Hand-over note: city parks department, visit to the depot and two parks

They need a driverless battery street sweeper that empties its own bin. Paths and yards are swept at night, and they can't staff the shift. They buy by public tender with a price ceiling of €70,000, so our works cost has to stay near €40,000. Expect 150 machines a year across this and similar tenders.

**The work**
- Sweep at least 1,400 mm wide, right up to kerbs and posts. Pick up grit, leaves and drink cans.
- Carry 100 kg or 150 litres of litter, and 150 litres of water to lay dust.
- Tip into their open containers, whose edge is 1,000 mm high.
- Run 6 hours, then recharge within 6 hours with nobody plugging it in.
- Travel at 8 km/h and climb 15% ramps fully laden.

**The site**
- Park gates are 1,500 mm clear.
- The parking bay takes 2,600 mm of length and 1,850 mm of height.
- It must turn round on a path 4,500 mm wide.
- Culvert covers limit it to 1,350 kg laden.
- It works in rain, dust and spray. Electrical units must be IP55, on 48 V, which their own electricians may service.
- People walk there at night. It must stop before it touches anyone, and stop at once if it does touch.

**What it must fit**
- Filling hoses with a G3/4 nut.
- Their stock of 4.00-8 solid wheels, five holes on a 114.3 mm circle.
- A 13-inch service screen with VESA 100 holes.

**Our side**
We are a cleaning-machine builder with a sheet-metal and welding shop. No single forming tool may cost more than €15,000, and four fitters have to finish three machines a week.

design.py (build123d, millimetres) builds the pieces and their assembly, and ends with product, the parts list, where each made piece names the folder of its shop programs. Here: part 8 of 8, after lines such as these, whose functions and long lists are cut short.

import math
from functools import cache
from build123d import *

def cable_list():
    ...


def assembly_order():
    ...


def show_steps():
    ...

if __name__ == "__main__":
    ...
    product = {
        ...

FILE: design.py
        # 48 V rail: battery, 51.2 V, 200 A fuse -> isolator -> live bus of the fuse box -> contactor -> switched bus; every branch has its own fuse.
        #   The contactor's safety controller is enabled by the vehicle controller. It opens, in two channels, on any of the five stop buttons, on the protective fields of the
        #   four dome lidars, and on the receiver's pad and the strips of bumper, rails, skirts and hoops. That cuts every drive and the pump, and sets the brakes.
        #   The fields stop it before a touch: they reach 0.2 m past its stopping way at 0.15 s and 2.8 m/s2, which is 0.55 m at 1 m/s and 2 m at 10 km/h, ahead and beside the brushes.
        #   They are muted only to dock and to pass close by, at 0.05 m/s; it then stops in 3 mm, within the give of pad and strips.
        #   In a gateway the field ahead stays on, narrowed to the machine's width. Before a descent steeper than 2% it slows to 1.5 m/s, and keeps the full 2 m.
        #   The bin lifts only while the rear fields are clear, and before the machine backs up to the container; rear fields that then accept the container are to be tested. The strips on rear cover, arms, shelf and bin do not cut the pump: they run the lift back 10 degrees, and then stop it.
        #   Without power, the knob behind the locked hatch frees the right hatch, and the power pack's hand pump works the lift.
        #   Switched bus: traction controller (200 A; axle motor, its encoder and brake), servo drive (30 A; steering motor, encoder and brake),
        #   brush driver (4 x 8 A; brush motors and Hall sensors), roller and fan driver (2 x 40 A; roller, fan, shaker, hydraulic valves, the pump contactor's coil),
        #   power pack (25 A, through its start contactor, which is closed only while the bin moves), 24 V converter.
        #   Live bus: 12 V converter, battery gauge, and the charge controller (50 A), fed by the wireless receiver or the 63 A socket.
        # 24 V rail: converter, 20 A -> the brush driver's bridges (eight actuators, each with potentiometer and end switches; the door motor and its encoder).
        #   To sweep, a brush's or the roller's actuator runs on half a slot past the touch of the road, which the motor's current shows, so that it floats both ways.
        # 12 V rail: converter, 20 A -> computer (screen, cameras, GNSS), router (lidars, radio), vehicle controller (CAN to every driver and the battery; steering encoder,
        #   stroke sensors, fill valve, and the warning lamps with their sounders, which run before it starts, reverses or moves its bin) and the IO board
        #   (7 A fuse; lamps, pump and water valve, six sonars polled in turn over RS-485, level probe, power button, stop monitor).
        # Battery, contactor and traction leads are single cores of 35 and 25 mm2; every other cable holds its supply and return cores.
        # The looms are tied to the frame every 250 and have plugs at the shell and the skirts; ties and plugs are not drawn
        "cables": cable_list(),
        "order": assembly_order(),
        "show": show_steps(),
        # The IP number is that of the sealed battery, drives, controllers and sensors; the shell is a rain cover, open underneath
        "spec": {"grams": 830000, "size": [2190, None, 1640], "volts": 48, "ip": 55, "run_hours": 6,
                 "mates": [["Fill valve-1", "G3/4"], ["Screen stand-1", "VESA 100"], ["Wheel hub-1", "PCD 114.3"]]},
    }
